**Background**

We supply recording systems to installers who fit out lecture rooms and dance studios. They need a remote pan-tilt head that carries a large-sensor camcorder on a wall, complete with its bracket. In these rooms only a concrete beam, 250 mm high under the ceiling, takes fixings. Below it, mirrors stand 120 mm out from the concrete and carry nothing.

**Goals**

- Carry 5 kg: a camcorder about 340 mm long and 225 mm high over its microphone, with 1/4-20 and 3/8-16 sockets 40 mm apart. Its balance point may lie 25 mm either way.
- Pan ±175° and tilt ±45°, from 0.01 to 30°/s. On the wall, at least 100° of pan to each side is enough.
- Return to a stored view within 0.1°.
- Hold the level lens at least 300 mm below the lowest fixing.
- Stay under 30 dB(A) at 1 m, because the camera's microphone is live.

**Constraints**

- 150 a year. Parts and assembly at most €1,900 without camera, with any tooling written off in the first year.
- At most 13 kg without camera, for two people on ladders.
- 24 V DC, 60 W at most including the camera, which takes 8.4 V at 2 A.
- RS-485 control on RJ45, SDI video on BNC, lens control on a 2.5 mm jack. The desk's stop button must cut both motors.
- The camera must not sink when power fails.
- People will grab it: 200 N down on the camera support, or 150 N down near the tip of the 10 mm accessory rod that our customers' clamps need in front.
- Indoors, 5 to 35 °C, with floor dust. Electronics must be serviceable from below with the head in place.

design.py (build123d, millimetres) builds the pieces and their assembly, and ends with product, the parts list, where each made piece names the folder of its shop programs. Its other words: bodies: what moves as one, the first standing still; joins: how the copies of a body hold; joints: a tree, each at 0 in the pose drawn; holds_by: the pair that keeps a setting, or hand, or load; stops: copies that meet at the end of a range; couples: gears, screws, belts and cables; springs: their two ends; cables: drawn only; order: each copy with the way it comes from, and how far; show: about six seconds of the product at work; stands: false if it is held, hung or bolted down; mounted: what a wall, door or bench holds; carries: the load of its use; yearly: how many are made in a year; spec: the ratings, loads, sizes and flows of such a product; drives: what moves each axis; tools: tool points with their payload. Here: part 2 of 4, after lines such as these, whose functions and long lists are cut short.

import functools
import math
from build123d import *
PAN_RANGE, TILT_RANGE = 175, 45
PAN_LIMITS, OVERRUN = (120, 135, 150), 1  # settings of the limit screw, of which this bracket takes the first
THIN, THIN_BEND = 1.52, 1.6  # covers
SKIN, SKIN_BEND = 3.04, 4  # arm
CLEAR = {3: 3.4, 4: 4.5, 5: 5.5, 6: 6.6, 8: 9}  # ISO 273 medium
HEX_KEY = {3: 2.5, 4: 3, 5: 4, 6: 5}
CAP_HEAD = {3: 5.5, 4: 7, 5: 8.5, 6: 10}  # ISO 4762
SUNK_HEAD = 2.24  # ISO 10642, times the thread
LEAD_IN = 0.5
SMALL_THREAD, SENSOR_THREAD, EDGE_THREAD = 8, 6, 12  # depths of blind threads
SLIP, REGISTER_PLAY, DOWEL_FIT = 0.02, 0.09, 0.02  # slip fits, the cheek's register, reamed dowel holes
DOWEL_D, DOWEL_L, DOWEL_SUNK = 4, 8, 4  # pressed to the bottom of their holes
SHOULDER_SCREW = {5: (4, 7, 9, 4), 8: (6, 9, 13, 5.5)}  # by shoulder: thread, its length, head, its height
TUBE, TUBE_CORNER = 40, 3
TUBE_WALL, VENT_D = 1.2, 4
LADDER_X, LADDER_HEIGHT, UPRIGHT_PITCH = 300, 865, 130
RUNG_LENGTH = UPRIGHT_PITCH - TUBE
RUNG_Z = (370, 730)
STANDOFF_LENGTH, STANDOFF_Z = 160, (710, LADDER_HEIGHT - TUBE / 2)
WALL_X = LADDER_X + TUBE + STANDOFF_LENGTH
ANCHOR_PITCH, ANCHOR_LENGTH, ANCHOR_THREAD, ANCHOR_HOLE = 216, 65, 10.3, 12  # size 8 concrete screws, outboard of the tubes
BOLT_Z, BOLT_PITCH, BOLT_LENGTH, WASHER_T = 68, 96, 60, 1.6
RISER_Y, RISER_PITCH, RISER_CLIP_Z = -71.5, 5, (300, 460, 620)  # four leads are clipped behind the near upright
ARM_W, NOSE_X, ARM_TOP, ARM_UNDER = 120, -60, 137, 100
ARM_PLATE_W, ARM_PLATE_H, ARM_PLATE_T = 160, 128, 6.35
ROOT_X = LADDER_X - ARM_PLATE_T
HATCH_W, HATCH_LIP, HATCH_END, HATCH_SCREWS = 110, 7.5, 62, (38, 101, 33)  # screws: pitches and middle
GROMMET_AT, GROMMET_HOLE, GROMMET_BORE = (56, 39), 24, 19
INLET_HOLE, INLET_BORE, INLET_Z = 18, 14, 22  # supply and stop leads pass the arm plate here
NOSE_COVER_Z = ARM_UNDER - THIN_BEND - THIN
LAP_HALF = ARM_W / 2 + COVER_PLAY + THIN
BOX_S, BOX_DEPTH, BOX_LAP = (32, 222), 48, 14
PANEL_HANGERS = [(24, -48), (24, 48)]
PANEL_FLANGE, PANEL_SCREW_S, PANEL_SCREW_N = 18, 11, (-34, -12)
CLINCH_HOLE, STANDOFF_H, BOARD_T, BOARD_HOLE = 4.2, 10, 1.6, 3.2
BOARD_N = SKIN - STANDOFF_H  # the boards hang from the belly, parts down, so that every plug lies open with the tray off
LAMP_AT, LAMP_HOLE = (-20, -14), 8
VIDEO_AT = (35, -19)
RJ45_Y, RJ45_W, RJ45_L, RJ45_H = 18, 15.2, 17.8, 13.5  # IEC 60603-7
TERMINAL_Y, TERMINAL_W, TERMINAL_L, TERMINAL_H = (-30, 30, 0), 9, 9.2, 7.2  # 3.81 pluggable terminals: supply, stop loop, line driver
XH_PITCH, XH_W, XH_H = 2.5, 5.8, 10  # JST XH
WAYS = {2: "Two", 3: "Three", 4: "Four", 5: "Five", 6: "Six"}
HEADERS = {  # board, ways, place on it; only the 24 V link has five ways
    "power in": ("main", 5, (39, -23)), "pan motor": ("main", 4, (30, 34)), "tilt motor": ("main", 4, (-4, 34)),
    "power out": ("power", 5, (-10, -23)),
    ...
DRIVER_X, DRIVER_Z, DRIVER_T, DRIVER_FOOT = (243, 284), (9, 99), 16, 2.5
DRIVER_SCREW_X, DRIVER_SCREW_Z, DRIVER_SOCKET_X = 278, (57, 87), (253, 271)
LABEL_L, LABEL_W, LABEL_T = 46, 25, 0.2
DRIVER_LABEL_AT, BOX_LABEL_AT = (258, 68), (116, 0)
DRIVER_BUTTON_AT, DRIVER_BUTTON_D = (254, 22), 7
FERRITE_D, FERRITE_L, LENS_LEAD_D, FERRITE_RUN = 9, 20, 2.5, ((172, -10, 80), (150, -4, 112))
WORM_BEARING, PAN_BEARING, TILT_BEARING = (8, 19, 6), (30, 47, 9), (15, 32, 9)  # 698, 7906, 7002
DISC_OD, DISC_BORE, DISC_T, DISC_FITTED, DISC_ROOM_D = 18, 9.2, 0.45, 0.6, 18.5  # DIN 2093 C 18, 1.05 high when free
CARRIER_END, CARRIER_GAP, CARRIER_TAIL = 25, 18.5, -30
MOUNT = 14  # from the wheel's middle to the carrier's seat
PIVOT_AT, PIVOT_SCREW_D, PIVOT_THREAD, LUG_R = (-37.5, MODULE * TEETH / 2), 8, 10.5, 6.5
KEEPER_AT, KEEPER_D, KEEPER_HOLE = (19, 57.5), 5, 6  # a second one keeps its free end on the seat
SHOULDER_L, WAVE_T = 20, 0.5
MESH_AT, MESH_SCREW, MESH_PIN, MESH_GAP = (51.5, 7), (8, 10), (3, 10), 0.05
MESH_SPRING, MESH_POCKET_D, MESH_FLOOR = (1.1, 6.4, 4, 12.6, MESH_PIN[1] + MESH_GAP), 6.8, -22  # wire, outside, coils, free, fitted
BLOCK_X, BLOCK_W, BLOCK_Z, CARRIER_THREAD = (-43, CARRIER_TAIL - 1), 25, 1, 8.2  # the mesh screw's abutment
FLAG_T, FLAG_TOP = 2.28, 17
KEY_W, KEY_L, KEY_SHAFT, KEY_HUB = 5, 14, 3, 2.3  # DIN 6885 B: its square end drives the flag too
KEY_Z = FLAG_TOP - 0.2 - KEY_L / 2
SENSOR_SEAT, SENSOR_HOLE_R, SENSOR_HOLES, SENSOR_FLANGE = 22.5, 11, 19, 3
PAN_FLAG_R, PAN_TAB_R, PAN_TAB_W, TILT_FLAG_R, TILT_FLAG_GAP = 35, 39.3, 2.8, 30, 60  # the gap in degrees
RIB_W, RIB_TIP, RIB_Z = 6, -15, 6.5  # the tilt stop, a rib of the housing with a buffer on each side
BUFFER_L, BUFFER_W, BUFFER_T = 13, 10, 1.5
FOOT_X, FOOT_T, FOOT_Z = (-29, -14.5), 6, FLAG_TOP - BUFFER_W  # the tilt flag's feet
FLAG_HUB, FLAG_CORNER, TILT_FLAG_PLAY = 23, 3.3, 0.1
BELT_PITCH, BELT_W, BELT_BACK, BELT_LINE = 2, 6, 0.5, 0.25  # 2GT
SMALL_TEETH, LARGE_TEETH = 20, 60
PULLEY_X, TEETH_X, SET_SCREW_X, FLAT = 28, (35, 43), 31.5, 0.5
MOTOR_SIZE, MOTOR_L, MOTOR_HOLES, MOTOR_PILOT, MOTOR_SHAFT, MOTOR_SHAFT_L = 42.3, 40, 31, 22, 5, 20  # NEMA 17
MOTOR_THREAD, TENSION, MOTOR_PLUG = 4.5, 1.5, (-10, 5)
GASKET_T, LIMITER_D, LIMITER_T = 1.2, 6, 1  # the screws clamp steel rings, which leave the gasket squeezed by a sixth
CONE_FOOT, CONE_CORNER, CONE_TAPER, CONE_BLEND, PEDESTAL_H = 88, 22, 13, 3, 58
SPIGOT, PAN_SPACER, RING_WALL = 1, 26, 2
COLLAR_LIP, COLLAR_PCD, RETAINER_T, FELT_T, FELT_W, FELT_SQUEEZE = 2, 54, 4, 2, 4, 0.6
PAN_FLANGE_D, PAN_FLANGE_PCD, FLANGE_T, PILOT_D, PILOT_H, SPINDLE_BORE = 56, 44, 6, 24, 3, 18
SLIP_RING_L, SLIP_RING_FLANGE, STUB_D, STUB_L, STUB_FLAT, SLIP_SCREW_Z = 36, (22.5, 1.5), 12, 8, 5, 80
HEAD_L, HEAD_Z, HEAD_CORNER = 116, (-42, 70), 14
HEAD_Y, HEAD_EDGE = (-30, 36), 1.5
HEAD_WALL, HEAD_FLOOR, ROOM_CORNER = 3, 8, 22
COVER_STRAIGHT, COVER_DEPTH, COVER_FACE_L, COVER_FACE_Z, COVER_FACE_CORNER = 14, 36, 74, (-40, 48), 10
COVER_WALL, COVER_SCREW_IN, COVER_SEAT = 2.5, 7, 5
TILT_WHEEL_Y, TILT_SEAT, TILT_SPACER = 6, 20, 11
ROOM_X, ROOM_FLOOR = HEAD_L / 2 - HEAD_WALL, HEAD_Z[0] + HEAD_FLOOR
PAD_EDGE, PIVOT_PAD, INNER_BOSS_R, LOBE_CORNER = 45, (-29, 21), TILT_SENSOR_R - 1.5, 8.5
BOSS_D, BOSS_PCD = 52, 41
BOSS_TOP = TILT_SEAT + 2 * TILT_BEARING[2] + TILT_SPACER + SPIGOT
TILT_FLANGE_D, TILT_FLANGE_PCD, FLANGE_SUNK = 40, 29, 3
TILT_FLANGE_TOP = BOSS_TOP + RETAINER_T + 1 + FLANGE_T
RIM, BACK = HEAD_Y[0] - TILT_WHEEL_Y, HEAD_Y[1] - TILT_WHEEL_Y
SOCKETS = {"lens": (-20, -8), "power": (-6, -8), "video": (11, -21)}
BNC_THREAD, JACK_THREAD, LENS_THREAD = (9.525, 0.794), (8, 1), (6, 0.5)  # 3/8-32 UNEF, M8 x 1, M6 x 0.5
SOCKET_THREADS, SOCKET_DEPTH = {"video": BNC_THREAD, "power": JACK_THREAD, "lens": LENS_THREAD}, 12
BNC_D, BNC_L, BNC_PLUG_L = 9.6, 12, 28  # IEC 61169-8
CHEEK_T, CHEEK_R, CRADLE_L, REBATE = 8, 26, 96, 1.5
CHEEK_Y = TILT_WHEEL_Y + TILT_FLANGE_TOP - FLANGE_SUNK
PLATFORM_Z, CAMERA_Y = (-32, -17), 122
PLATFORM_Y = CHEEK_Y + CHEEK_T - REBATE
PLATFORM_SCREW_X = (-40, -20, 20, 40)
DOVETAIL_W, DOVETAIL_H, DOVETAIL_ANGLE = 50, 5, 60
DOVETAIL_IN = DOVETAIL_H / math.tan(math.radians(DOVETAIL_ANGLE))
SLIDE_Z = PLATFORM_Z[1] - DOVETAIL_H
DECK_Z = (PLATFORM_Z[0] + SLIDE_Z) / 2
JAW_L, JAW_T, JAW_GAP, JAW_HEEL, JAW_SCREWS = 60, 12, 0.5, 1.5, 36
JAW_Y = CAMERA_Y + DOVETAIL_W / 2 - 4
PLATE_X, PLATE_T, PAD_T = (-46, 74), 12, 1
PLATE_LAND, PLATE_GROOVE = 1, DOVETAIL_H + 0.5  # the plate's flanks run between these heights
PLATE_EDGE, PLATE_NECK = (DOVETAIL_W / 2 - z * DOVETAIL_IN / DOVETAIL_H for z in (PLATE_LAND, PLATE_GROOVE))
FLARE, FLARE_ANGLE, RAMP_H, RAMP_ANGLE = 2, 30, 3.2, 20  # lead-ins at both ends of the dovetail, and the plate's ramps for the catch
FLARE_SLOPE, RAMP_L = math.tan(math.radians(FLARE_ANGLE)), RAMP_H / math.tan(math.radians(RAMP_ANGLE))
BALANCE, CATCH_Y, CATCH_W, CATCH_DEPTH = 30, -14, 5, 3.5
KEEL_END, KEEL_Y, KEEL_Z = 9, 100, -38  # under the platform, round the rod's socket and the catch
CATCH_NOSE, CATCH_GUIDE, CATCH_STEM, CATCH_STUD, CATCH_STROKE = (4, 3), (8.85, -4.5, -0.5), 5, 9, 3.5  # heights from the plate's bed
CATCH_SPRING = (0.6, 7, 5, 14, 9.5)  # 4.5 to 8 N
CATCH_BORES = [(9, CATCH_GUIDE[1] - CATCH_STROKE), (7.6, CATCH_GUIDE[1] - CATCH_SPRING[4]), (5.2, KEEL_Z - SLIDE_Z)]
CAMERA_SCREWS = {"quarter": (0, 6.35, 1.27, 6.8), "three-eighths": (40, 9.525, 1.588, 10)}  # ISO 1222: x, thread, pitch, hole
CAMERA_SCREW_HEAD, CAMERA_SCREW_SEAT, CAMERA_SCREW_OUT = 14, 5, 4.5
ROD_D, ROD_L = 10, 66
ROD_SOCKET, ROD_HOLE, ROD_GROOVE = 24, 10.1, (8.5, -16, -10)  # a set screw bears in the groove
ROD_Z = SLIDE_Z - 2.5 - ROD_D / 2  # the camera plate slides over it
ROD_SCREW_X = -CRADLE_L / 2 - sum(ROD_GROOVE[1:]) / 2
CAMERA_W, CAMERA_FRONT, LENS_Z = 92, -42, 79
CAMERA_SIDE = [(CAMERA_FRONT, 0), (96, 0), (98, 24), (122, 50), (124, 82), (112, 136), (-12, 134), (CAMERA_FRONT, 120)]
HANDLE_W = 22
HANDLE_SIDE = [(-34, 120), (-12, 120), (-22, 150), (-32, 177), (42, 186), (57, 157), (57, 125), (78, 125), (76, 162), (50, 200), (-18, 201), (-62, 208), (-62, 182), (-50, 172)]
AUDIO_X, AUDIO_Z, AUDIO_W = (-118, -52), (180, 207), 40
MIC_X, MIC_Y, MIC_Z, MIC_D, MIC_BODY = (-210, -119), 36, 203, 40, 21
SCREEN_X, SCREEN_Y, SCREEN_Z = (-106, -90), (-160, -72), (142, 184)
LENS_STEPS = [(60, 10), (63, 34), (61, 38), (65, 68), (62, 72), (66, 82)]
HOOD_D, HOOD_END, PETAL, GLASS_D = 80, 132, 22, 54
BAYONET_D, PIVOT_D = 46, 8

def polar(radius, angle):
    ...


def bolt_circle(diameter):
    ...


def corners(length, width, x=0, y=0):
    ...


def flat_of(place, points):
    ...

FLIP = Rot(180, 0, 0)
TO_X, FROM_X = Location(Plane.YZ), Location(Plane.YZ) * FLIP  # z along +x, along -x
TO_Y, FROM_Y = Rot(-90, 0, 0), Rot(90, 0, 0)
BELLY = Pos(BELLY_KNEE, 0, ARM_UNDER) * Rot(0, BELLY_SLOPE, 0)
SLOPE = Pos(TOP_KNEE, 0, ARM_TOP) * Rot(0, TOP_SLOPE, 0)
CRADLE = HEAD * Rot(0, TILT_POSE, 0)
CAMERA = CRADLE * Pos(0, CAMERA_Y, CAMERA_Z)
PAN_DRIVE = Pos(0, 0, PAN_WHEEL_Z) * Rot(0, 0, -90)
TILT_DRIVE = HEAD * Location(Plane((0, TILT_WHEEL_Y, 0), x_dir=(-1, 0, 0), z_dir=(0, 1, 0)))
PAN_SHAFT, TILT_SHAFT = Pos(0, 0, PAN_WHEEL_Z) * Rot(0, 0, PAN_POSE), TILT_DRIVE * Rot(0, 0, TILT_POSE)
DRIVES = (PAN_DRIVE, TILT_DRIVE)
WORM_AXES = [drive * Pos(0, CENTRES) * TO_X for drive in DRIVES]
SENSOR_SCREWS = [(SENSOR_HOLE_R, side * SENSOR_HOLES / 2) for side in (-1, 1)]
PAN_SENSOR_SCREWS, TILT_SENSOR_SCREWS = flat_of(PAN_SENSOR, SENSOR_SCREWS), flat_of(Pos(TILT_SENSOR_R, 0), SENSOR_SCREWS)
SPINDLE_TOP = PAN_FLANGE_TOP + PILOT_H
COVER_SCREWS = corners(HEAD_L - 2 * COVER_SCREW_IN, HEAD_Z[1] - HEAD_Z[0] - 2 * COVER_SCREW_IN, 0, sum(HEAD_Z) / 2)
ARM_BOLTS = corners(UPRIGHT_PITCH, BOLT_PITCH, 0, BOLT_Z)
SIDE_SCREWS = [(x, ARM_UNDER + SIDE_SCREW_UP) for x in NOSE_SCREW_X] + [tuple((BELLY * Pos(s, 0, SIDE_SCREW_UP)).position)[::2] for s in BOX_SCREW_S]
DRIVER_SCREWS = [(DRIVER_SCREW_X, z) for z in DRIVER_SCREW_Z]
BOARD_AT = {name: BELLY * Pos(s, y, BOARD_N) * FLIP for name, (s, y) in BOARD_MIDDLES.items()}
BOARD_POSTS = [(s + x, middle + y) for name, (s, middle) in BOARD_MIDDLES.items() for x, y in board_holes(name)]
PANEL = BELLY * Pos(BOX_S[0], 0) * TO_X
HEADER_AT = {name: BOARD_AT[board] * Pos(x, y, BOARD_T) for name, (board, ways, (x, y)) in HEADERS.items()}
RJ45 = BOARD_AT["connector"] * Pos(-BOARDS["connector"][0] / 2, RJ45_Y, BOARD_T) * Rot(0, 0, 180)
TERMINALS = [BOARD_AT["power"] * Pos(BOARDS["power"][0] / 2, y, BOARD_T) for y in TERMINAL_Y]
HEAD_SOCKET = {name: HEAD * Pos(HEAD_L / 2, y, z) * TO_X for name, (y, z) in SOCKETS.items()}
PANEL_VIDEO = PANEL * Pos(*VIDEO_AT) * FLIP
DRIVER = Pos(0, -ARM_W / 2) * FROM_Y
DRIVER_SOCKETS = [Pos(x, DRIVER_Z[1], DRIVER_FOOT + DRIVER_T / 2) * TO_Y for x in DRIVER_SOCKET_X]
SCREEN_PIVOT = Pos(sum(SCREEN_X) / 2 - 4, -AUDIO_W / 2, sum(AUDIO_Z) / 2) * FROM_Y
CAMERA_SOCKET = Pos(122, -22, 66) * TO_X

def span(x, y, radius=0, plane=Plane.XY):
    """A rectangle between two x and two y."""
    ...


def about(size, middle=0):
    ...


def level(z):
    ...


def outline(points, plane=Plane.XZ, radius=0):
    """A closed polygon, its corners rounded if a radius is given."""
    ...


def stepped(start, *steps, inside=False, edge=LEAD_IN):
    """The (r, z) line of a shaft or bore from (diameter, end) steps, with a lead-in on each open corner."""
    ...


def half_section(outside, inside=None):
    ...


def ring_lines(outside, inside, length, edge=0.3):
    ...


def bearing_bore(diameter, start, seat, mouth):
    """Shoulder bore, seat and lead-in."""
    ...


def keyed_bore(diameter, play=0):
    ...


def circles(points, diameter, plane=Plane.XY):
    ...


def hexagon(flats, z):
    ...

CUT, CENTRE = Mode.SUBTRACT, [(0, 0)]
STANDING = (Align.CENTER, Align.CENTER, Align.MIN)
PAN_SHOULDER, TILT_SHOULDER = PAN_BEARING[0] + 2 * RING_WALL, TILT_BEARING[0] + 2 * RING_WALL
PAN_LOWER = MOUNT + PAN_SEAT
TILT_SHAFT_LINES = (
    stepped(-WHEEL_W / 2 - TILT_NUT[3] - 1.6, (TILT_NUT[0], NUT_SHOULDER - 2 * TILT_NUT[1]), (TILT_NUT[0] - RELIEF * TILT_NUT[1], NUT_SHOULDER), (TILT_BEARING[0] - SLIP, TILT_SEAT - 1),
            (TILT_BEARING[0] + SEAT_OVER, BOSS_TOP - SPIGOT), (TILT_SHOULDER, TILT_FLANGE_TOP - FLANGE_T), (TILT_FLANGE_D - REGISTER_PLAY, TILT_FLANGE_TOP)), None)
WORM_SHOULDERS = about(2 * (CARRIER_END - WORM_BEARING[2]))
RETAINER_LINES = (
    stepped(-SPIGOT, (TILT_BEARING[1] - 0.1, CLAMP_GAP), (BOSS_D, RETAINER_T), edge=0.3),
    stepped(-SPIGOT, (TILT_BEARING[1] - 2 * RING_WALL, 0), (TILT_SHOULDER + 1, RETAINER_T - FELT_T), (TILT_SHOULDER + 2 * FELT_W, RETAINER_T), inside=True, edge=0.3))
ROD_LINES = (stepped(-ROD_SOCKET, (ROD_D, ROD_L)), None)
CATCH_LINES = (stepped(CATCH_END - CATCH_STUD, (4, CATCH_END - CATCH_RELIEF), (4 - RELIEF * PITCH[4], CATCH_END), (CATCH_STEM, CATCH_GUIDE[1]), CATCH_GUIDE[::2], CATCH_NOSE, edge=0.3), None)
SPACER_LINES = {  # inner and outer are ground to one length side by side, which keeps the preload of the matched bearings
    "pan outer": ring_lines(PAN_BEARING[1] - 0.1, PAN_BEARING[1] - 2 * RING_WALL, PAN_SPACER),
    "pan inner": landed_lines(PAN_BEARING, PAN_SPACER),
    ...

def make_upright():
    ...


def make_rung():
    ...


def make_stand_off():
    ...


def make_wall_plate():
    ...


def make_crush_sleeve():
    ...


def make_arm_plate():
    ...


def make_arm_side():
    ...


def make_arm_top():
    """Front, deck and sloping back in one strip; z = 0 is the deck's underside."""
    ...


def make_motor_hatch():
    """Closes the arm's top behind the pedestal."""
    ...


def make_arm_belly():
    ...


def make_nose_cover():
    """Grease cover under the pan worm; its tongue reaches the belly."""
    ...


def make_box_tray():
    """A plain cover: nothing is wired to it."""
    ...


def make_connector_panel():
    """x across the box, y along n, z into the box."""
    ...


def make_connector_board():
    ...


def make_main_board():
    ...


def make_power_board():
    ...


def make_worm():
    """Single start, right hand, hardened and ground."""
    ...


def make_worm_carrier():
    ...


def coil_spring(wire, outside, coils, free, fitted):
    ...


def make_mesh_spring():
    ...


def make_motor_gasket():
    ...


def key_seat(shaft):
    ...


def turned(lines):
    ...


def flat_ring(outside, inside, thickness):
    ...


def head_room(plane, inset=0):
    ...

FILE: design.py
def sensor_room():
    """Seat of the tilt sensor, and room for the pulley above it."""
    with BuildSketch(level(MOUNT)) as sketch:
        add(span((INNER_BOSS_R, ROOM_X - 2), about(34), 8.5))
        add(span((PULLEY_X + 1, ROOM_X - 2), (-8.5, PAD_EDGE + 14), 11))
    return sketch.sketch


def lightening():
    """It leaves ribs round the bearing boss."""
    with BuildSketch(level(MOUNT)) as sketch:
        add(span((PIVOT_PAD[0], ROOM_X - 10), (INNER_BOSS_R, PAD_EDGE - 2), 10))
        for y in ((ROOM_FLOOR + 12, -RIB_W / 2), (RIB_W / 2, PIVOT_PAD[1])):
            add(span((2 - ROOM_X, -INNER_BOSS_R), y, LOBE_CORNER))
    return sketch.sketch


def terrace(z, roof, corner, rib=True):
    """The room from z on and under a roof, less what stands behind and above a corner, and less the stop rib."""
    floor = RIB_W / 2 if rib else ROOM_FLOOR
    with BuildSketch(level(z)) as sketch:
        for rear, y in ((corner[0], (floor, roof)), (-ROOM_X, (floor, corner[1])), (-ROOM_X, (ROOM_FLOOR, -RIB_W / 2)), (RIB_TIP, (ROOM_FLOOR, roof))):
            add(span((rear, ROOM_X), y, LOBE_CORNER))
        add(span(about(2 * ROOM_X), (ROOM_FLOOR, roof), ROOM_CORNER), mode=Mode.INTERSECT)
    return sketch.sketch


def head_rooms():
    """The housing's room, step by step: to the mesh screw's corner, to the stop rib, to the carrier's seat and to the flag's floor."""
    roof, abutment = HEAD_Z[1] - HEAD_WALL, (BLOCK_X[1], PAD_EDGE)
    return [(head_room(level(RIM)), RIM, BLOCK_Z), (terrace(BLOCK_Z, roof, abutment, rib=False), BLOCK_Z, RIB_Z),
            (terrace(RIB_Z, roof, abutment), RIB_Z, MOUNT), (terrace(MOUNT, PAD_EDGE, PIVOT_PAD), MOUNT, TILT_SEAT - RING_WALL)]


def make_head_housing():
    """x forward, y up, z along the tilt axis toward the camera, from the wheel's middle."""
    under, rear = Plane.XZ.offset(-HEAD_Z[0]), Plane.YZ.offset(-HEAD_L / 2)
    with BuildPart() as housing:
        extrude(span(about(HEAD_L), HEAD_Z, HEAD_CORNER, level(RIM)), BACK - RIM)
        chamfer(housing.edges().group_by(Axis.Z)[-1], HEAD_EDGE)
        extrude(circles(CENTRE, BOSS_D, level(BACK)), BOSS_TOP - BACK)
        for room, top, floor in head_rooms():
            extrude(room, floor - top, mode=CUT)
        extrude(sensor_room(), SENSOR_SEAT - MOUNT, mode=CUT)
        extrude(lightening(), BACK - HEAD_WALL - MOUNT, mode=CUT)
        revolve(bearing_bore(TILT_BEARING[1], MOUNT, TILT_SEAT, BOSS_TOP), Axis.Z, mode=CUT)  # H7 for 7002
        extrude(circles(bolt_circle(BOSS_PCD), 3, level(BOSS_TOP)), -SMALL_THREAD, mode=CUT)  # M3
        extrude(circles([PIVOT_AT], 6, level(MOUNT)), BACK - MOUNT, mode=CUT)  # M6
        extrude(circles([KEEPER_AT], 4, level(MOUNT)), BACK - MOUNT, mode=CUT)  # M4
        extrude(circles(TILT_SENSOR_SCREWS, 3, level(SENSOR_SEAT)), BACK - SENSOR_SEAT, mode=CUT)  # M3
        extrude(circles(COVER_SCREWS, 3, level(RIM)), SMALL_THREAD, mode=CUT)  # M3
        extrude(circles([(0, -TILT_WHEEL_Y)], PILOT_D, under), -HEAD_FLOOR, mode=CUT)  # H7 pilot and cable way
        chamfer(housing.edges().filter_by(GeomType.CIRCLE).filter_by(lambda e: abs(e.radius - PILOT_D / 2) < 0.001).sort_by(Axis.Y)[0], LEAD_IN)
        extrude(circles([(x, z - TILT_WHEEL_Y) for x, z in bolt_circle(PAN_FLANGE_PCD)], 5, under), -HEAD_FLOOR, mode=CUT)  # M5
        extrude(circles([(0, -PAN_FLANGE_PCD / 2 - TILT_WHEEL_Y)], DOWEL_D + DOWEL_FIT, under), -HEAD_FLOOR, mode=CUT)
        for name, (y, z) in SOCKETS.items():
            extrude(circles([(z, y - TILT_WHEEL_Y)], SOCKET_THREADS[name][0], rear), SOCKET_DEPTH, mode=CUT)
        extrude(circles([MESH_AT], MESH_SCREW[0], rear), HEAD_L / 2 + BLOCK_X[1], mode=CUT)  # M8
        extrude(circles([MESH_AT], CLEAR[MESH_SCREW[0]], rear), HEAD_L / 2 + BLOCK_X[0], mode=CUT)
    return housing.part


def cover_sections(wall):
    """Rim, shoulder and face of the cover, or of the room inside it."""
    rim = (about(HEAD_L - 2 * wall), (HEAD_Z[0] + wall, HEAD_Z[1] - wall), HEAD_CORNER - wall)
    face = (about(COVER_FACE_L - wall), (COVER_FACE_Z[0] + wall, COVER_FACE_Z[1] - wall / 2), COVER_FACE_CORNER - wall / 2)
    return [span(*rim), span(*rim, level(wall / 2 - COVER_STRAIGHT)), span(*face, level(wall - COVER_DEPTH))]


def make_head_cover():
    with BuildPart() as room:
        loft(cover_sections(COVER_WALL), ruled=True)
        extrude(circles(COVER_SCREWS, 11), -COVER_DEPTH, mode=CUT)  # screw bosses
        extrude(span(about(HEAD_L), HEAD_Z), -COVER_WALL, mode=CUT)  # rim flange
    with BuildPart() as cover:
        loft(cover_sections(0), ruled=True)
        fillet(cover.edges().group_by(Axis.Z)[0], 3)
        extrude(head_room(Plane.XY, 0.3), 2)  # lip that locates in the housing
        chamfer(cover.edges().group_by(Axis.Z)[-1], LEAD_IN)
        add(room.part, mode=CUT)
        extrude(head_room(level(2), 2), -2 - COVER_WALL, mode=CUT)
        extrude(circles(COVER_SCREWS, CLEAR[3]), -COVER_SEAT, mode=CUT)
        extrude(circles(COVER_SCREWS, CAP_HEAD[3] + 0.5, level(-COVER_SEAT)), -COVER_DEPTH, mode=CUT)
    return cover.part


def make_tilt_shaft():
    with BuildPart() as shaft:
        revolve(half_section(*TILT_SHAFT_LINES), Axis.Z)
        extrude(key_seat(TILT_BEARING[0]), KEY_W, mode=CUT)
        extrude(circles(bolt_circle(TILT_FLANGE_PCD), 5, level(TILT_FLANGE_TOP)), -FLANGE_T, mode=CUT)  # M5
        extrude(circles([(0, TILT_FLANGE_PCD / 2)], DOWEL_D - DOWEL_FIT, level(TILT_FLANGE_TOP)), -DOWEL_SUNK, mode=CUT)
    return shaft.part


def make_tilt_retainer():
    with BuildPart() as retainer:
        revolve(half_section(*RETAINER_LINES), Axis.Z)
        with Locations(*[(x, y, RETAINER_T) for x, y in bolt_circle(BOSS_PCD)]):
            CounterSinkHole(CLEAR[3] / 2, SUNK_HEAD * 3 / 2, counter_sink_angle=90)
    return retainer.part


def make_tilt_outer_spacer():
    return turned(SPACER_LINES["tilt outer"])


def make_tilt_inner_spacer():
    return turned(SPACER_LINES["tilt inner"])


def make_tilt_flag_spacer():
    return turned(SPACER_LINES["tilt flag"])


def make_tilt_flag():
    """A vane for the sensor, with two feet that land flat on the buffers."""
    face, far = RIB_W / 2 + BUFFER_T, 2 * TILT_FLAG_R
    ends = {side: Rot(0, 0, -side * (TILT_RANGE + OVERRUN)) for side in (-1, 1)}
    with BuildPart() as flag:
        with BuildSketch():
            Circle(TILT_FLAG_R)
            add(outline([(0, 0), (far, 0), polar(far, -TILT_FLAG_GAP)], Plane.XY), mode=CUT)
            add(outline([*flat_of(ends[1], [(0, face), (-far, face)]), *flat_of(ends[-1], [(-far, -face), (0, -face)])], Plane.XY), mode=CUT)
            Circle(FLAG_HUB / 2)
        extrude(amount=FLAG_T)
        fillet(flag.edges().filter_by(Axis.Z).filter_by(lambda e: math.hypot(e.center().X, e.center().Y) < FLAG_HUB / 2 + 0.1), FLAG_CORNER)
        for side, end in ends.items():
            extrude(end * span(FOOT_X, about(FOOT_T, side * (face + FOOT_T / 2)), plane=level(FLAG_T)), FOOT_Z - FLAG_TOP)
        extrude(circles(CENTRE, 2 * TILT_FLAG_R), FLAG_TOP, both=True, mode=Mode.INTERSECT)
        extrude(keyed_bore(TILT_BEARING[0], TILT_FLAG_PLAY), FLAG_T, mode=CUT)
    return flag.part


def make_tilt_felt():
    return flat_ring(TILT_SHOULDER + 2 * FELT_W, TILT_SHOULDER - 2 * FELT_SQUEEZE, FELT_T)


def make_buffer():
    with BuildPart() as buffer:
        extrude(span(about(BUFFER_L), about(BUFFER_W), 0.5), BUFFER_T)
    return buffer.part


# ---- Cradle
def make_cheek():
    """y up, z toward the camera."""
    low, high = PLATFORM_Z
    corner = Vector(CRADLE_L / 2, high + 3)
    touch = polar(CHEEK_R, math.degrees(math.atan2(corner.Y, corner.X) + math.acos(CHEEK_R / corner.length)))
    with BuildPart() as cheek:
        with BuildSketch() as profile:
            with BuildLine():
                Polyline((-touch[0], touch[1]), (-corner.X, corner.Y), (-corner.X, low), (corner.X, low), corner, touch)
                ThreePointArc(touch, (0, CHEEK_R), (-touch[0], touch[1]))
            make_face()
            fillet(profile.vertices().group_by(Axis.Y)[0], 2)
        extrude(amount=CHEEK_T)
        extrude(span(about(CRADLE_L), PLATFORM_Z, plane=level(CHEEK_T)), -REBATE, mode=CUT)
        revolve(half_section([(TILT_FLANGE_D / 2 + LEAD_IN, 0), (TILT_FLANGE_D / 2, LEAD_IN), (TILT_FLANGE_D / 2, FLANGE_SUNK)]), Axis.Z, mode=CUT)  # H7 register
        extrude(circles([(0, TILT_FLANGE_PCD / 2)], DOWEL_D + DOWEL_FIT), CHEEK_T, mode=CUT)
        with Locations(*[(x, y, CHEEK_T) for x, y in bolt_circle(TILT_FLANGE_PCD)]):
            CounterSinkHole(CLEAR[5] / 2, SUNK_HEAD * 5 / 2, counter_sink_angle=90)
        with Locations(*[Pos(x, (low + high) / 2) * FLIP for x in PLATFORM_SCREW_X]):
            CounterSinkHole(CLEAR[4] / 2, SUNK_HEAD * 4 / 2, counter_sink_angle=90)
    return cheek.part


def flares(length, root, way):
    """What opens both ends of a dovetail's lip; the lip overhangs its root toward way."""
    depth = FLARE + DOVETAIL_IN + 1
    back, tip = root - way * FLARE, root + way * (depth - FLARE)
    with BuildSketch(level(SLIDE_Z)) as sketch:
        for x in about(length):
            add(outline([(x, back), (x, tip), (x - math.copysign(depth / FLARE_SLOPE, x), tip)], Plane.XY))
    return sketch.sketch


def make_platform():
    low, high = PLATFORM_Z
    root = CAMERA_Y - DOVETAIL_W / 2
    section = [(PLATFORM_Y, low), (JAW_Y, low), (JAW_Y, SLIDE_Z), (root, SLIDE_Z), (root + DOVETAIL_IN, high), (PLATFORM_Y, high)]
    with BuildPart() as platform:
        extrude(outline(section, Plane.YZ), CRADLE_L / 2, both=True)
        extrude(span((-CRADLE_L / 2, KEEL_END), (KEEL_Y, JAW_Y), plane=level(KEEL_Z)), low - KEEL_Z)
        extrude(flares(CRADLE_L, root, 1), DOVETAIL_H, mode=CUT)
        extrude(circles([(x, (low + high) / 2) for x in PLATFORM_SCREW_X], 4, Plane.XZ.offset(-PLATFORM_Y)), -EDGE_THREAD, mode=CUT)  # M4
        extrude(circles([(x, DECK_Z) for x in about(JAW_SCREWS)], 5, Plane.XZ.offset(-JAW_Y)), EDGE_THREAD, mode=CUT)  # M5
        extrude(circles([(CAMERA_Y, ROD_Z)], ROD_HOLE, Plane.YZ.offset(-CRADLE_L / 2)), ROD_SOCKET, mode=CUT)
        extrude(circles([(ROD_SCREW_X, ROD_Z)], 5, Plane.XZ.offset(-JAW_Y)), JAW_Y - CAMERA_Y, mode=CUT)  # M5
        for diameter, floor in CATCH_BORES:
            extrude(circles([(0, CAMERA_Y + CATCH_Y)], diameter, level(SLIDE_Z)), floor, mode=CUT)
    return platform.part


def make_clamp_jaw():
    """Rocks on its heel, so that its screws squeeze the dovetail."""
    low, high = PLATFORM_Z
    root = CAMERA_Y + DOVETAIL_W / 2 - JAW_Y
    section = [(0, low), (JAW_T, low), (JAW_T, high), (root - DOVETAIL_IN, high), (root, SLIDE_Z), (JAW_GAP, SLIDE_Z), (JAW_GAP, low + JAW_HEEL), (0, low + JAW_HEEL)]
    with BuildPart() as jaw:
        extrude(outline(section, Plane.YZ), JAW_L / 2, both=True)
        extrude(flares(JAW_L, root, -1), DOVETAIL_H, mode=CUT)
        extrude(circles([(x, DECK_Z) for x in about(JAW_SCREWS)], CLEAR[5], Plane.XZ), -JAW_T, mode=CUT)
    return jaw.part


def make_camera_plate():
    side = [(PLATE_EDGE, 0), (PLATE_EDGE, PLATE_LAND), (PLATE_NECK, PLATE_GROOVE), (PLATE_EDGE, PLATE_GROOVE), (PLATE_EDGE, PLATE_T)]
    with BuildPart() as plate:
        extrude(outline(side + [(-y, z) for y, z in side[::-1]], Plane.YZ.offset(PLATE_X[0])), PLATE_X[1] - PLATE_X[0])
        for end, inward in zip(PLATE_X, (1, -1)):
            extrude(outline([(end, 0), (end + inward * RAMP_L, 0), (end, RAMP_H)]), DOVETAIL_W, both=True, mode=CUT)
            for y in about(2 * PLATE_EDGE):
                extrude(outline([(end, y), (end + inward * FLARE / FLARE_SLOPE, y), (end, y - math.copysign(FLARE, y))], Plane.XY), PLATE_T, mode=CUT)
        for x, _, _, hole in CAMERA_SCREWS.values():
            with Locations(Pos(x, 0) * FLIP):
                CounterBoreHole(hole / 2, CAMERA_SCREW_HEAD / 2 + 1, CAMERA_SCREW_SEAT)
        with BuildSketch():
            with Locations((0, CATCH_Y)):
                SlotOverall(2 * BALANCE + CATCH_NOSE[0], CATCH_W)  # the catch pin runs here
        extrude(amount=CATCH_DEPTH, mode=CUT)
    return plate.part


def make_camera_pad():
    with BuildPart() as pad:
        extrude(span((PLATE_X[0] + 14, PLATE_X[1] - 4), about(DOVETAIL_W - 10), 4), PAD_T)
        for x, _, _, hole in CAMERA_SCREWS.values():
            with Locations((x, 0)):
                Hole(hole / 2 + 0.5)
    return pad.part


def make_catch_pin():
    """The plate's ramp presses it down, and it springs up into the groove; a pull on its knob lets the plate out."""
    return turned(CATCH_LINES)


def make_catch_spring():
    return coil_spring(*CATCH_SPRING)


def make_accessory_rod():
    with BuildPart() as rod:
        revolve(half_section(*ROD_LINES), Axis.Z)
        revolve(span((ROD_GROOVE[0] / 2, ROD_D), ROD_GROOVE[1:], plane=Plane.XZ), Axis.Z, mode=CUT)
    return rod.part


# ---- Bought parts
def shank(d, length):
    return [(0.38 * d, -length), (d / 2, 0.12 * d - length)]


def cap_screw(d, length):
    """ISO 4762."""
    r = CAP_HEAD[d] / 2
    with BuildPart() as screw:
        revolve(half_section([*shank(d, length), (d / 2, 0), (r, 0), (r, 0.9 * d), (0.9 * r, d)]), Axis.Z)
        extrude(hexagon(HEX_KEY[d], d), -0.55 * d, mode=CUT)
    return screw.part


def button_screw(d, length):
    """ISO 7380."""
    with BuildPart() as screw:
        with BuildSketch(Plane.XZ):
            with BuildLine():
                side = Polyline((0.42 * d, 0.55 * d), (0, 0.55 * d), (0, -length), *shank(d, length), (d / 2, 0), (0.95 * d, 0), (0.95 * d, 0.08 * d))
                RadiusArc(side @ 0, side @ 1, d)
            make_face()
        revolve(axis=Axis.Z)
        extrude(hexagon((d + 1) / 2, 0.55 * d), -0.35 * d, mode=CUT)
    return screw.part


def sunk_screw(d, length):
    """ISO 10642."""
    with BuildPart() as screw:
        revolve(half_section([*shank(d, length), (d / 2, (1 - SUNK_HEAD) * d / 2), (SUNK_HEAD * d / 2, 0)]), Axis.Z)
        extrude(hexagon((d + 1) / 2, 0), -0.44 * d, mode=CUT)
    return screw.part


def set_screw(d, length):
    """ISO 4026."""
    with BuildPart() as screw:
        revolve(half_section([*shank(d, length), (d / 2, 0)]), Axis.Z)
        extrude(hexagon(d / 2, 0), -0.39 * length, mode=CUT)
    return screw.part


def shoulder_screw(shoulder, length):
    """The origin lies on the shoulder's seat."""
    d, stud, head, height = SHOULDER_SCREW[shoulder]
    with BuildPart() as screw:
        revolve(half_section([*shank(d, stud), (d / 2, 0), ((shoulder - SLIP) / 2, 0), ((shoulder - SLIP) / 2, length), *stepped(length, (head, length + height), edge=0.3)]), Axis.Z)
        extrude(hexagon(shoulder / 2, length + height), -0.6 * height, mode=CUT)
    return screw.part


def make_disc_spring():
    """As fitted: its outer edge on z = 0, its inner edge up."""
    inner, outer, rise = DISC_BORE / 2, DISC_OD / 2, DISC_FITTED - DISC_T
    under = [(inner, rise), (inner + 0.5, rise), (outer - 0.5, 0), (outer, 0)]
    return turned((under, [(r, z + DISC_T) for r, z in under]))


def make_catch_knob():
    """Knurled nut M4."""
    return turned(([(4, 0), (4, 5.2), (8, 5.2), (8, 9.2)], [(2, 0), (2, 9.2)]))


def make_slip_ring():
    """The case, which turns with the spindle; its flange lies on z = 0."""
    r = (SPINDLE_BORE - 0.1) / 2
    with BuildPart() as case:
        revolve(half_section(stepped(-SLIP_RING_L, (2 * r, 0), SLIP_RING_FLANGE, edge=0.3)), Axis.Z)
        extrude(circles(CENTRE, STUB_D + 0.1, level(-SLIP_RING_L)), SLIP_RING_L - 2, mode=CUT)
        extrude(span((SPINDLE_BORE / 2 - FLAT, SPINDLE_BORE), about(SPINDLE_BORE), plane=level(SLIP_SCREW_Z - SPINDLE_TOP)), 4, both=True, mode=CUT)
    return case.part


def make_slip_ring_stub():
    with BuildPart() as stub:
        revolve(half_section(stepped(0, (STUB_D, STUB_L + SLIP_RING_L - 2))), Axis.Z)
        extrude(span((STUB_FLAT, STUB_D), about(STUB_D)), STUB_L, mode=CUT)
    return stub.part


def hex_bolt(length, d=8, flange=0):
    """M8, ISO 4017; with a flange, a concrete screw."""
    with BuildPart() as bolt:
        revolve(half_section([*shank(d, length), (d / 2, 0), (6.5, 0), (7.5, 0.8), (7.5, 4.5), (6.5, 5.3)]), Axis.Z)
        extrude(hexagon(13, 0), length, both=True, mode=Mode.INTERSECT)
        if flange:
            Cylinder(flange / 2, 1.2, align=STANDING)
    return bolt.part


def make_arm_nut():
    """ISO 7040 M8."""
    with BuildPart() as nut:
        revolve(half_section([(6.5, 0), (7.5, 0.8), (7.5, 6), (6.5, 6.8), (6.1, 6.8), (5.2, 9.2)]), Axis.Z)
        extrude(hexagon(13, 0), 10, mode=Mode.INTERSECT)
        Hole(4)
    return nut.part


def lock_nut(thread, pitch, outside, height):
    """Slotted bearing nut with a friction ring."""
    with BuildPart() as nut:
        revolve(half_section([(outside / 2 - 2, 0), (outside / 2, 1.2), (outside / 2, height)]), Axis.Z)
        Hole(thread / 2)
        with PolarLocations(outside / 2, 4):
            Box(4, 4, 3 * height, mode=CUT)
    return nut.part


def dowel(d, length):
    return turned((stepped(0, (d, length), edge=d / 10), None))


def bearing_rings(bore, outside, width):
    split = bore + 0.32 * (outside - bore)
    return turned(ring_lines(split, bore, width)), turned(ring_lines(outside, split + 0.1, width))


def make_key():
    with BuildPart() as key:
        extrude(span(about(KEY_W), about(KEY_L, KEY_Z), plane=Plane.YZ), KEY_W)
    return key.part


def make_clinch_nut():
    return turned(([(CLINCH_HOLE / 2, -0.9), (CLINCH_HOLE / 2, 0), (3.15, 0), (3.15, 1.5)], [(1.5, -0.9), (1.5, 1.5)]))


def make_motor():
    with BuildPart() as motor:
        for start, length, corner in ((0, 9, 3), (-9, MOTOR_L - 19, 5), (10 - MOTOR_L, 10, 3)):
            with BuildSketch(level(start)) as section:
                Rectangle(MOTOR_SIZE, MOTOR_SIZE)
                chamfer(section.vertices(), corner)
            extrude(amount=-length)
        Cylinder(MOTOR_PILOT / 2, 2, align=STANDING)
        extrude(span(about(6, MOTOR_PLUG[0]), about(16), plane=level(-MOTOR_L)), -MOTOR_PLUG[1])  # keyed socket with its plug
        extrude(circles(CENTRE, MOTOR_SHAFT + 0.1, level(2)), -MOTOR_L, mode=CUT)
        extrude(circles(corners(MOTOR_HOLES, MOTOR_HOLES), 3), -MOTOR_THREAD, mode=CUT)
    return motor.part


def make_motor_rotor():
    with BuildPart() as rotor:
        revolve(half_section(stepped(2.1 - MOTOR_L, (MOTOR_SHAFT, MOTOR_SHAFT_L), edge=0.3)), Axis.Z)
        extrude(span((MOTOR_SHAFT / 2 - FLAT, MOTOR_SHAFT), about(MOTOR_SHAFT), plane=level(4)), MOTOR_SHAFT_L, mode=CUT)
    return rotor.part


def pulley_radius(teeth):
    return teeth * BELT_PITCH / (2 * math.pi) - BELT_LINE


def pulley(teeth, bore, hub, flange):
    radius = pulley_radius(teeth)
    with BuildPart() as wheel:
        with BuildSketch(level(TEETH_X[0])):
            Circle(radius)
            with PolarLocations(radius - 0.2, teeth):
                Circle(0.56, mode=CUT)
        extrude(amount=TEETH_X[1] - TEETH_X[0])
        extrude(circles(CENTRE, hub, level(PULLEY_X)), TEETH_X[0] - PULLEY_X)
        for z, outward in zip(TEETH_X, (-1, 1)):
            extrude(circles(CENTRE, flange, level(z)), outward)
        extrude(circles(CENTRE, bore), TEETH_X[1] + 1, mode=CUT)
        extrude(circles([(0, SET_SCREW_X)], 4, Plane.YZ), hub, mode=CUT)
    return wheel.part


def belt(centres):
    large, small = pulley_radius(LARGE_TEETH), pulley_radius(SMALL_TEETH)
    leave = math.degrees(math.acos((large - small) / centres))
    with BuildPart() as band:
        with BuildSketch(level(sum(TEETH_X) / 2)):
            for more, mode in ((BELT_BACK, Mode.ADD), (0, CUT)):
                (ax, ay), (bx, by) = polar(large + more, leave), polar(small + more, leave)
                with BuildLine():
                    ThreePointArc((ax, ay), (-large - more, 0), (ax, -ay))
                    Line((ax, -ay), (centres + bx, -by))
                    ThreePointArc((centres + bx, -by), (centres + small + more, 0), (centres + bx, by))
                    Line((centres + bx, by), (ax, ay))
                make_face(mode=mode)
        extrude(amount=BELT_W / 2, both=True)
    return band.part


def make_home_sensor():
    """Slotted optical switch; the fork's tips are at x = 0 and its seat is z = 0."""
    with BuildPart() as sensor:
        extrude(span((0, 15), about(6.4)), 13.4)
        extrude(span((0, 9), about(8), plane=level(4.2)), 5, mode=CUT)
        extrude(span(about(7, SENSOR_HOLE_R), about(SENSOR_HOLES + 7), 3), SENSOR_FLANGE)
        extrude(circles(SENSOR_SCREWS, 3.2), SENSOR_FLANGE, mode=CUT)
    return sensor.part


def xh_connector(ways):
    length = (ways - 1) * XH_PITCH + 4.9
    with BuildPart() as header:
        extrude(span(about(XH_W), about(length)), 7)
        extrude(span(about(4.1), about(length - 1)), XH_H)
    return header.part


def make_rj45_socket():
    with BuildPart() as socket:
        extrude(span((-RJ45_L, 0), about(RJ45_W)), RJ45_H)
        extrude(span((-14, 0), about(11.8), plane=level(2)), 8.2, mode=CUT)
        extrude(span((-6, -1.5), about(6.2), plane=level(10)), 1.5, mode=CUT)  # the latch catches here
    return socket.part


def make_rj45_plug():
    with BuildPart() as plug:
        extrude(span((-14, 8), about(11.7), plane=level(2.05)), 8.1)
        extrude(outline([(-5.5, 10.1), (-1.5, 10.1), (-1.5, 10.7)]), 3, both=True)
        loft([span(about(11.7), about(8.1, 6.1), 1, Plane.YZ.offset(8)), span(about(7), about(7, 6.1), 3, Plane.YZ.offset(16))])
    return plug.part


def make_terminal_socket():
    with BuildPart() as socket:
        extrude(span((-TERMINAL_L, 0), about(TERMINAL_W)), TERMINAL_H)
        extrude(span((-7, 0), about(TERMINAL_W - 1.4), plane=level(1)), TERMINAL_H - 2, mode=CUT)
    return socket.part


def make_terminal_plug():
    with BuildPart() as plug:
        extrude(span((-7, 0), about(TERMINAL_W - 1.35), plane=level(1)), TERMINAL_H - 2)
        extrude(span((0, 10), about(TERMINAL_W - 0.6)), 11)
        extrude(circles([(6.5, y) for y in about(3.81)], 2.8, level(11)), -2, mode=CUT)
    return plug.part


def make_video_socket():
    """BNC panel socket."""
    with BuildPart() as socket:
        revolve(half_section(stepped(-11, (3, -7), (BNC_THREAD[0], 0), (12.7, 2), (BNC_D, BNC_L), edge=0.3)), Axis.Z)
        extrude(circles(CENTRE, 8.3, level(BNC_L)), -5, mode=CUT)
    return socket.part

def make_video_nut():
    with BuildPart() as nut:
        extrude(hexagon(13, 0), 2.4)
        Hole(BNC_THREAD[0] / 2)
    return nut.part


def make_video_plug():
    with BuildPart() as plug:
        revolve(half_section(stepped(3, (14, 15), (10, 21), (8, BNC_PLUG_L))), Axis.Z)
        extrude(circles(CENTRE, BNC_D), BNC_L, mode=CUT)
    return plug.part


def panel_jack(thread, bore):
    with BuildPart() as jack:
        revolve(half_section([(thread / 2 - 0.75, -13), (thread / 2 - 0.75, -8), (thread / 2, -8), (thread / 2, 0), (thread / 2 + 1, 0), (thread / 2 + 1, 2)]), Axis.Z)
        extrude(circles(CENTRE, bore, level(2)), -11, mode=CUT)
    return jack.part


def jack_plug(pin, grip):
    return turned((stepped(-7.5, (pin, 2), (grip, 18), (grip - 3, 24), edge=0.4), None))


def make_lamp():
    with BuildPart() as lamp:
        revolve(half_section([(LAMP_HOLE / 2 - 0.3, -7), (LAMP_HOLE / 2 + 0.1, -2), (LAMP_HOLE / 2 + 0.1, 0), (5.5, 0), (5.5, 1.5), (4, 1.5), (4, 7)]), Axis.Z)
        fillet(lamp.edges().filter_by(GeomType.CIRCLE).sort_by(Axis.Z)[-1], 3.5)
    return lamp.part


def grommet(hole, bore, wall):
    r = hole / 2
    return turned(([(r + 1, -1.5), (r + 2, 0), (r, 0), (r, wall), (r + 2, wall), (r + 1, wall + 1.5)], stepped(-1.5, (bore, wall + 1.5), inside=True, edge=1)))


def make_cable_clip():
    with BuildPart() as clip:
        extrude(span(about(24), (0, 8), 1, Plane.YZ), 5, both=True)
        extrude(span(about(21), (1.5, 6.8), 1, Plane.YZ), 5, both=True, mode=CUT)
    return clip.part


def make_line_driver():
    with BuildPart() as driver:
        extrude(span(DRIVER_X, DRIVER_Z, 3, level(DRIVER_FOOT)), DRIVER_T)
        fillet(driver.edges().group_by(Axis.Z)[-1], 1.5)
        extrude(span((DRIVER_X[1] - 26, DRIVER_X[1]), (DRIVER_SCREW_Z[0] - 8, DRIVER_Z[1]), 3), DRIVER_FOOT)
        extrude(circles([DRIVER_BUTTON_AT], DRIVER_BUTTON_D, level(DRIVER_FOOT + DRIVER_T)), 1.5)
        with Locations(*DRIVER_SOCKETS):
            Cylinder(BNC_D / 2, BNC_L, align=STANDING)
        with Locations(*[(x, z, DRIVER_FOOT + DRIVER_T) for x, z in DRIVER_SCREWS]):
            CounterBoreHole(CLEAR[3] / 2, 3.1, DRIVER_FOOT)
    return driver.part


def make_label():
    with BuildPart() as label:
        extrude(span(about(LABEL_L), about(LABEL_W), 2), LABEL_T)
    return label.part


def captive_spigot(d):
    """Lens bayonet or screen pivot, with the rim that holds it in."""
    return turned(([(d / 2 + 2, -4), (d / 2 + 2, -2), (d / 2, -2), (d / 2, 0)], None))


def make_camcorder():
    bayonet, pivot = captive_spigot(BAYONET_D), captive_spigot(PIVOT_D)
    left = Plane.XZ.offset(CAMERA_W / 2)
    with BuildPart() as handle:
        extrude(outline(HANDLE_SIDE, radius=5), HANDLE_W / 2, both=True)
        fillet(handle.faces().filter_by(Plane.XZ).edges(), 4)
    with BuildPart() as audio:
        extrude(span(AUDIO_X, AUDIO_Z, 6, Plane.XZ), AUDIO_W / 2, both=True)
        fillet(audio.faces().filter_by(Plane.XZ).edges(), 4)
    with BuildPart() as grip:
        extrude(span((-30, 72), (30, 108), 26, Plane.XZ), -CAMERA_W / 2 - 26)
        fillet(grip.faces().sort_by(Axis.Y)[-1].edges(), 18)
    with BuildPart() as camera:
        extrude(outline(CAMERA_SIDE, radius=9), CAMERA_W / 2, both=True)
        fillet(camera.faces().filter_by(Plane.XZ).edges(), 7)
        add([handle.part, audio.part, grip.part])
        extrude(circles([(0, LENS_Z)], 70, Plane.YZ.offset(CAMERA_FRONT)), -4)  # lens mount
        with Locations(Pos(CAMERA_FRONT - 4, 0, LENS_Z) * FROM_X):
            add(bayonet, mode=CUT)
        with Locations(SCREEN_PIVOT):
            add(pivot, mode=CUT)
        extrude(circles([(MIC_Y, MIC_Z)], MIC_D - 2, Plane.YZ.offset(MIC_X[1] + 6)), 24)  # microphone holder
        extrude(circles([(MIC_Y, MIC_Z)], MIC_BODY, Plane.YZ.offset(MIC_X[1])), 40, mode=CUT)
        with Locations(CAMERA_SOCKET):
            Cylinder(BNC_D / 2, BNC_L, align=STANDING)
        extrude(circles([(-62, 8)], 11, level(AUDIO_Z[0])), -16, taper=8)  # audio plug
        extrude(span(about(40, 12), (84, 122), 4, Plane.YZ.offset(100)), 27)  # battery adapter with the remote socket
        extrude(span(about(30, -14), (4, 18), 3, Plane.YZ.offset(90)), 26)  # power socket
        extrude(circles([(x, z) for x in (10, 28, 46, 64, 82) for z in (44, 62)], 9, left), 1.5)  # buttons
        extrude(circles([(-18, 94), (-18, 40)], 22, left), 2.5)  # dials
        extrude(span((8, 98), (80, 120), 4, left), -1, mode=CUT)  # card door
        for x, thread, _, _ in CAMERA_SCREWS.values():
            extrude(circles([(x, 0)], thread), 8, mode=CUT)
    return camera.part


def make_zoom_lens():
    """z runs forward from the mount."""
    (mouth, end), bayonet = LENS_STEPS[-1], captive_spigot(BAYONET_D)
    bezel = [(mouth / 2 - 3, end + 5), (GLASS_D / 2 - 2, end + 5), (GLASS_D / 2 - 2, end + 3), (GLASS_D / 2, end + 3), (GLASS_D / 2, end + 2)]
    with BuildPart() as lens:
        revolve(half_section([*stepped(0, *LENS_STEPS, edge=0.8), (mouth / 2 + 3, end), (HOOD_D / 2, HOOD_END), (HOOD_D / 2 - 2, HOOD_END), *bezel]), Axis.Z)
        add(bayonet)
        with BuildSketch(Plane.YZ):  # the hood's short sides
            with Locations((0, HOOD_END + 4)):
                Ellipse(HOOD_D / 2 - 4, PETAL + 4)
        extrude(amount=HOOD_D, both=True, mode=CUT)
        for (_, start), (diameter, stop) in (LENS_STEPS[0:2], LENS_STEPS[2:4]):  # ribs of the zoom and focus rings
            with Locations((0, 0, (start + stop) / 2)):
                with PolarLocations(diameter / 2, 30):
                    Box(1.2, 2.4, stop - start - 6, mode=CUT)
    return lens.part


def make_lens_glass():
    with BuildPart() as glass:
        with BuildSketch(Plane.XZ):
            with BuildLine():
                side = Polyline((0, 5), (0, 0), (GLASS_D / 2, 0), (GLASS_D / 2, 1), (GLASS_D / 2 - 2, 1))
                TangentArc(side @ 0, side @ 1, tangent=(1, 0))
            make_face()
        revolve(axis=Axis.Z)
    return glass.part


def make_microphone():
    with BuildPart() as microphone:
        extrude(circles(CENTRE, MIC_D), MIC_X[0] - MIC_X[1])
        fillet(microphone.edges().filter_by(GeomType.CIRCLE), 5)
        extrude(circles(CENTRE, MIC_BODY + 0.1), 52)
    return microphone.part


def make_screen():
    pivot = captive_spigot(PIVOT_D)
    with BuildPart() as screen:
        extrude(span(SCREEN_Y, SCREEN_Z, 5, Plane.YZ.offset(SCREEN_X[0])), SCREEN_X[1] - SCREEN_X[0])
        fillet(screen.faces().sort_by(Axis.X)[0].edges(), 3)
        extrude(span((SCREEN_Y[0] + 6, SCREEN_Y[1] - 6), (SCREEN_Z[0] + 4, SCREEN_Z[1] - 4), 1, Plane.YZ.offset(SCREEN_X[1])), -1, mode=CUT)
        loft([span(about(12, sum(SCREEN_X) / 2), about(18, SCREEN_Z[1] - 14), 4, Plane.XZ.offset(-SCREEN_Y[1])),
              span(about(16, sum(SCREEN_X) / 2 - 4), about(18, sum(AUDIO_Z) / 2), 4, Plane.XZ.offset(AUDIO_W / 2))])  # swivel arm
        with Locations(SCREEN_PIVOT):
            add(pivot)
    return screen.part


# ---- Places that more than one piece takes
SIDES = (-1, 1)
UPRIGHT_X, UPRIGHT_Y = LADDER_X + TUBE / 2, about(UPRIGHT_PITCH)
PAN_BEARINGS = [PAN_DRIVE * Pos(0, 0, PAN_LOWER + k * (PAN_BEARING[2] + PAN_SPACER)) for k in (0, 1)]
TILT_BEARINGS = [TILT_DRIVE * Pos(0, 0, TILT_SEAT + k * (TILT_BEARING[2] + TILT_SPACER)) for k in (0, 1)]
WORM_BEARINGS = [axis * Pos(0, 0, z) for axis in WORM_AXES for z in (-CARRIER_END, WORM_SHOULDERS[1])]
COLLAR, RETAINER = Pos(0, 0, ARM_TOP + PEDESTAL_H), TILT_DRIVE * Pos(0, 0, BOSS_TOP)
CHEEK = TILT_SHAFT * Pos(0, 0, CHEEK_Y - TILT_WHEEL_Y)
SLIDE = CRADLE * Pos(0, CAMERA_Y, SLIDE_Z)
LENS = CAMERA * Pos(CAMERA_FRONT - 4, 0, LENS_Z) * FROM_X
CATCH = SLIDE * Pos(0, CATCH_Y)
FERRITE_ENDS = [Vector(point) for point in FERRITE_RUN]
FERRITE = CAMERA * Location(Plane((FERRITE_ENDS[0] + FERRITE_ENDS[1]) / 2, z_dir=FERRITE_ENDS[1] - FERRITE_ENDS[0])) * Pos(0, 0, -FERRITE_L / 2)
MESHES = [drive * Pos(MESH_FLOOR, *MESH_AT) * FROM_X for drive in DRIVES]
OUTWARD = {-1: FROM_Y, 1: TO_Y}
VIDEO_PLUGS = [HEAD_SOCKET["video"], CAMERA * CAMERA_SOCKET, PANEL_VIDEO, *[DRIVER * place for place in DRIVER_SOCKETS]]
CAMERA_SCREW_L = PLATE_T + PAD_T - CAMERA_SCREW_SEAT + CAMERA_SCREW_OUT


def camera_screw(thread):
    with BuildPart() as screw:
        revolve(half_section(stepped(-CAMERA_SCREW_L, (thread, 0), (CAMERA_SCREW_HEAD, 4))), Axis.Z)
        extrude(hexagon(4, 4), -3, mode=CUT)
    return screw.part


def headers(ways):
    return [HEADER_AT[name] for name in HEADERS if HEADERS[name][1] == ways]


if __name__ == "__main__":
    upright, rung, stand_off, wall_plate, crush_sleeve, arm_side = make_upright(), make_rung(), make_stand_off(), make_wall_plate(), make_crush_sleeve(), make_arm_side()
    worm, worm_carrier, disc_spring, motor_gasket, buffer = make_worm(), make_worm_carrier(), make_disc_spring(), make_motor_gasket(), make_buffer()
    motor, motor_rotor, home_sensor, key, label, cable_clip = make_motor(), make_motor_rotor(), make_home_sensor(), make_key(), make_label(), make_cable_clip()
    worm_pulley, motor_pulley = pulley(LARGE_TEETH, WORM_BEARING[0], 18, 42), pulley(SMALL_TEETH, MOTOR_SHAFT, 16, 16)
    worm_rings, pan_rings, tilt_rings = bearing_rings(*WORM_BEARING), bearing_rings(*PAN_BEARING), bearing_rings(*TILT_BEARING)
    anchor, arm_bolt, arm_nut, washer = hex_bolt(ANCHOR_LENGTH, ANCHOR_THREAD, flange=18), hex_bolt(BOLT_LENGTH), make_arm_nut(), flat_ring(16, 8.4, WASHER_T)
    button_3x6, button_3x8, button_3x10, limiter = button_screw(3, 6), button_screw(3, 8), button_screw(3, 10), flat_ring(LIMITER_D, 3.1, LIMITER_T)
    cap_3x8, cap_3x12, cap_3x20, cap_4x20, cap_5x12, cap_5x20, cap_6x12 = (cap_screw(*size) for size in ((3, 8), (3, 12), (3, 20), (4, 20), (5, 12), (5, 20), (6, 12)))
    sunk_3x10, sunk_4x16, sunk_5x10, set_4x5, mesh_screw = sunk_screw(3, 10), sunk_screw(4, 16), sunk_screw(5, 10), set_screw(4, 5), set_screw(*MESH_SCREW)
    flange_dowel, mesh_pin, mesh_spring = dowel(DOWEL_D, DOWEL_L), dowel(*MESH_PIN), make_mesh_spring()
    pivot_screw, keeper_screw = (shoulder_screw(d, SHOULDER_L) for d in (PIVOT_SCREW_D, KEEPER_D))
    pivot_washer, keeper_washer = (flat_ring(SHOULDER_SCREW[d][2] - 1, d + 0.2, WAVE_T) for d in (PIVOT_SCREW_D, KEEPER_D))
    board_post, clinch_nut, video_socket, video_plug = flat_ring(CLINCH_HOLE, 3, STANDOFF_H), make_clinch_nut(), make_video_socket(), make_video_plug()
    terminal_socket, terminal_plug, xh = make_terminal_socket(), make_terminal_plug(), {ways: xh_connector(ways) for ways in WAYS}
    assembly = Compound(children=[
        *[Pos(UPRIGHT_X, y) * upright for y in UPRIGHT_Y],  # Upright
        *[Pos(UPRIGHT_X, -RUNG_LENGTH / 2, z) * TO_Y * rung for z in RUNG_Z],  # Rung
        *[Pos(WALL_X - TUBE / 2, -RUNG_LENGTH / 2, z) * TO_Y * Rot(0, 0, -90) * rung for z in STANDOFF_Z],  # Rung
        *[Pos(LADDER_X + TUBE, y, z) * TO_X * Rot(0, 0, 90) * stand_off for y in UPRIGHT_Y for z in STANDOFF_Z],  # Stand off
        *[Pos(WALL_X, 0, z) * TO_X * wall_plate for z in STANDOFF_Z],  # Wall plate
        *[Pos(WALL_X, y, z) * FROM_X * anchor for z in STANDOFF_Z for y in about(ANCHOR_PITCH)],  # Wall anchor
        *[Pos(LADDER_X + TUBE_WALL, y, z) * TO_X * crush_sleeve for y, z in ARM_BOLTS],  # Crush sleeve
        *[Pos(x, y, z) * TO_X * washer for x in (ROOT_X - WASHER_T, LADDER_X + TUBE) for y, z in ARM_BOLTS],  # Arm washer
        *[Pos(ROOT_X - WASHER_T, y, z) * FROM_X * arm_bolt for y, z in ARM_BOLTS],  # Arm bolt
        *[Pos(LADDER_X + TUBE + WASHER_T, y, z) * TO_X * arm_nut for y, z in ARM_BOLTS],  # Arm nut
        Pos(ROOT_X, 0, BOLT_Z) * TO_X * make_arm_plate(),  # Arm plate-1
        *[Pos(0, y) * FROM_Y * arm_side for y in (SKIN - ARM_W / 2, ARM_W / 2)],  # Arm side
        Pos(0, 0, ARM_TOP - SKIN) * make_arm_top(),  # Arm top-1
        SLOPE * make_motor_hatch(),  # Motor hatch-1
        *[SLOPE * Pos(x, y, THIN) * button_3x6 for x, y in corners(*HATCH_SCREWS)],  # Hatch screw
        BELLY * make_arm_belly(),  # Arm belly-1
        BELLY * Pos(*GROMMET_AT) * grommet(GROMMET_HOLE, GROMMET_BORE, SKIN),  # Grommet-1
        Pos(ROOT_X, 0, INLET_Z) * TO_X * grommet(INLET_HOLE, INLET_BORE, ARM_PLATE_T),  # Inlet grommet-1
        *[Pos(LADDER_X + TUBE, RISER_Y, z) * TO_X * Rot(0, 0, 90) * cable_clip for z in RISER_CLIP_Z],  # Cable clip
        Pos(0, 0, NOSE_COVER_Z) * make_nose_cover(),  # Nose cover-1
        BELLY * Pos(0, 0, -BOX_DEPTH) * make_box_tray(),  # Box tray-1
        *[Pos(x, side * LAP_HALF, z) * OUTWARD[side] * button_3x6 for side in SIDES for x, z in SIDE_SCREWS],  # Side screw
        PANEL * make_connector_panel(),  # Connector panel-1
        *[BELLY * Pos(s, y, SKIN) * clinch_nut for s, y in PANEL_HANGERS],  # Bracket nut
        *[BELLY * Pos(s, y, -THIN) * FLIP * button_3x8 for s, y in PANEL_HANGERS],  # Bracket screw
        *[BELLY * Pos(BOX_S[0] + PANEL_SCREW_S, side * (ARM_W / 2 - THIN), n) * OUTWARD[-side] * clinch_nut for side in SIDES for n in PANEL_SCREW_N],  # Clinch nut
        *[BELLY * Pos(BOX_S[0] + PANEL_SCREW_S, side * LAP_HALF, n) * OUTWARD[side] * button_3x6 for side in SIDES for n in PANEL_SCREW_N],  # Panel screw
        PANEL * Pos(*LAMP_AT) * FLIP * make_lamp(),  # Lamp-1
        *[place * video_socket for place in (PANEL_VIDEO, HEAD_SOCKET["video"])],  # Video socket
        PANEL * Pos(*VIDEO_AT, THIN) * make_video_nut(),  # Video nut-1
        *[place * video_plug for place in VIDEO_PLUGS],  # Video plug
        *[BELLY * Pos(s, y, SKIN) * FLIP * board_post for s, y in BOARD_POSTS],  # Board post
        BOARD_AT["connector"] * make_connector_board(),  # Connector board-1
        BOARD_AT["main"] * make_main_board(),  # Main board-1
        BOARD_AT["power"] * make_power_board(),  # Power board-1
        *[BELLY * Pos(s, y, BOARD_N - BOARD_T) * FLIP * button_3x6 for s, y in BOARD_POSTS],  # Board screw
        *[place * xh[2] for place in headers(2)],  # Two way connector
        *[place * xh[3] for place in headers(3)],  # Three way connector
        *[place * xh[4] for place in headers(4)],  # Four way connector
        *[place * xh[5] for place in headers(5)],  # Five way connector
        *[place * xh[6] for place in headers(6)],  # Six way connector
        RJ45 * make_rj45_socket(),  # Control socket-1
        RJ45 * make_rj45_plug(),  # Control plug-1
        *[place * terminal_socket for place in TERMINALS],  # Terminal socket
        *[place * terminal_plug for place in TERMINALS],  # Terminal plug
        DRIVER * make_line_driver(),  # Line driver-1
        *[DRIVER * Pos(x, z, DRIVER_T) * cap_3x20 for x, z in DRIVER_SCREWS],  # Driver screw
        DRIVER * Pos(*DRIVER_LABEL_AT, DRIVER_FOOT + DRIVER_T) * Rot(0, 0, 90) * label,  # Label-1
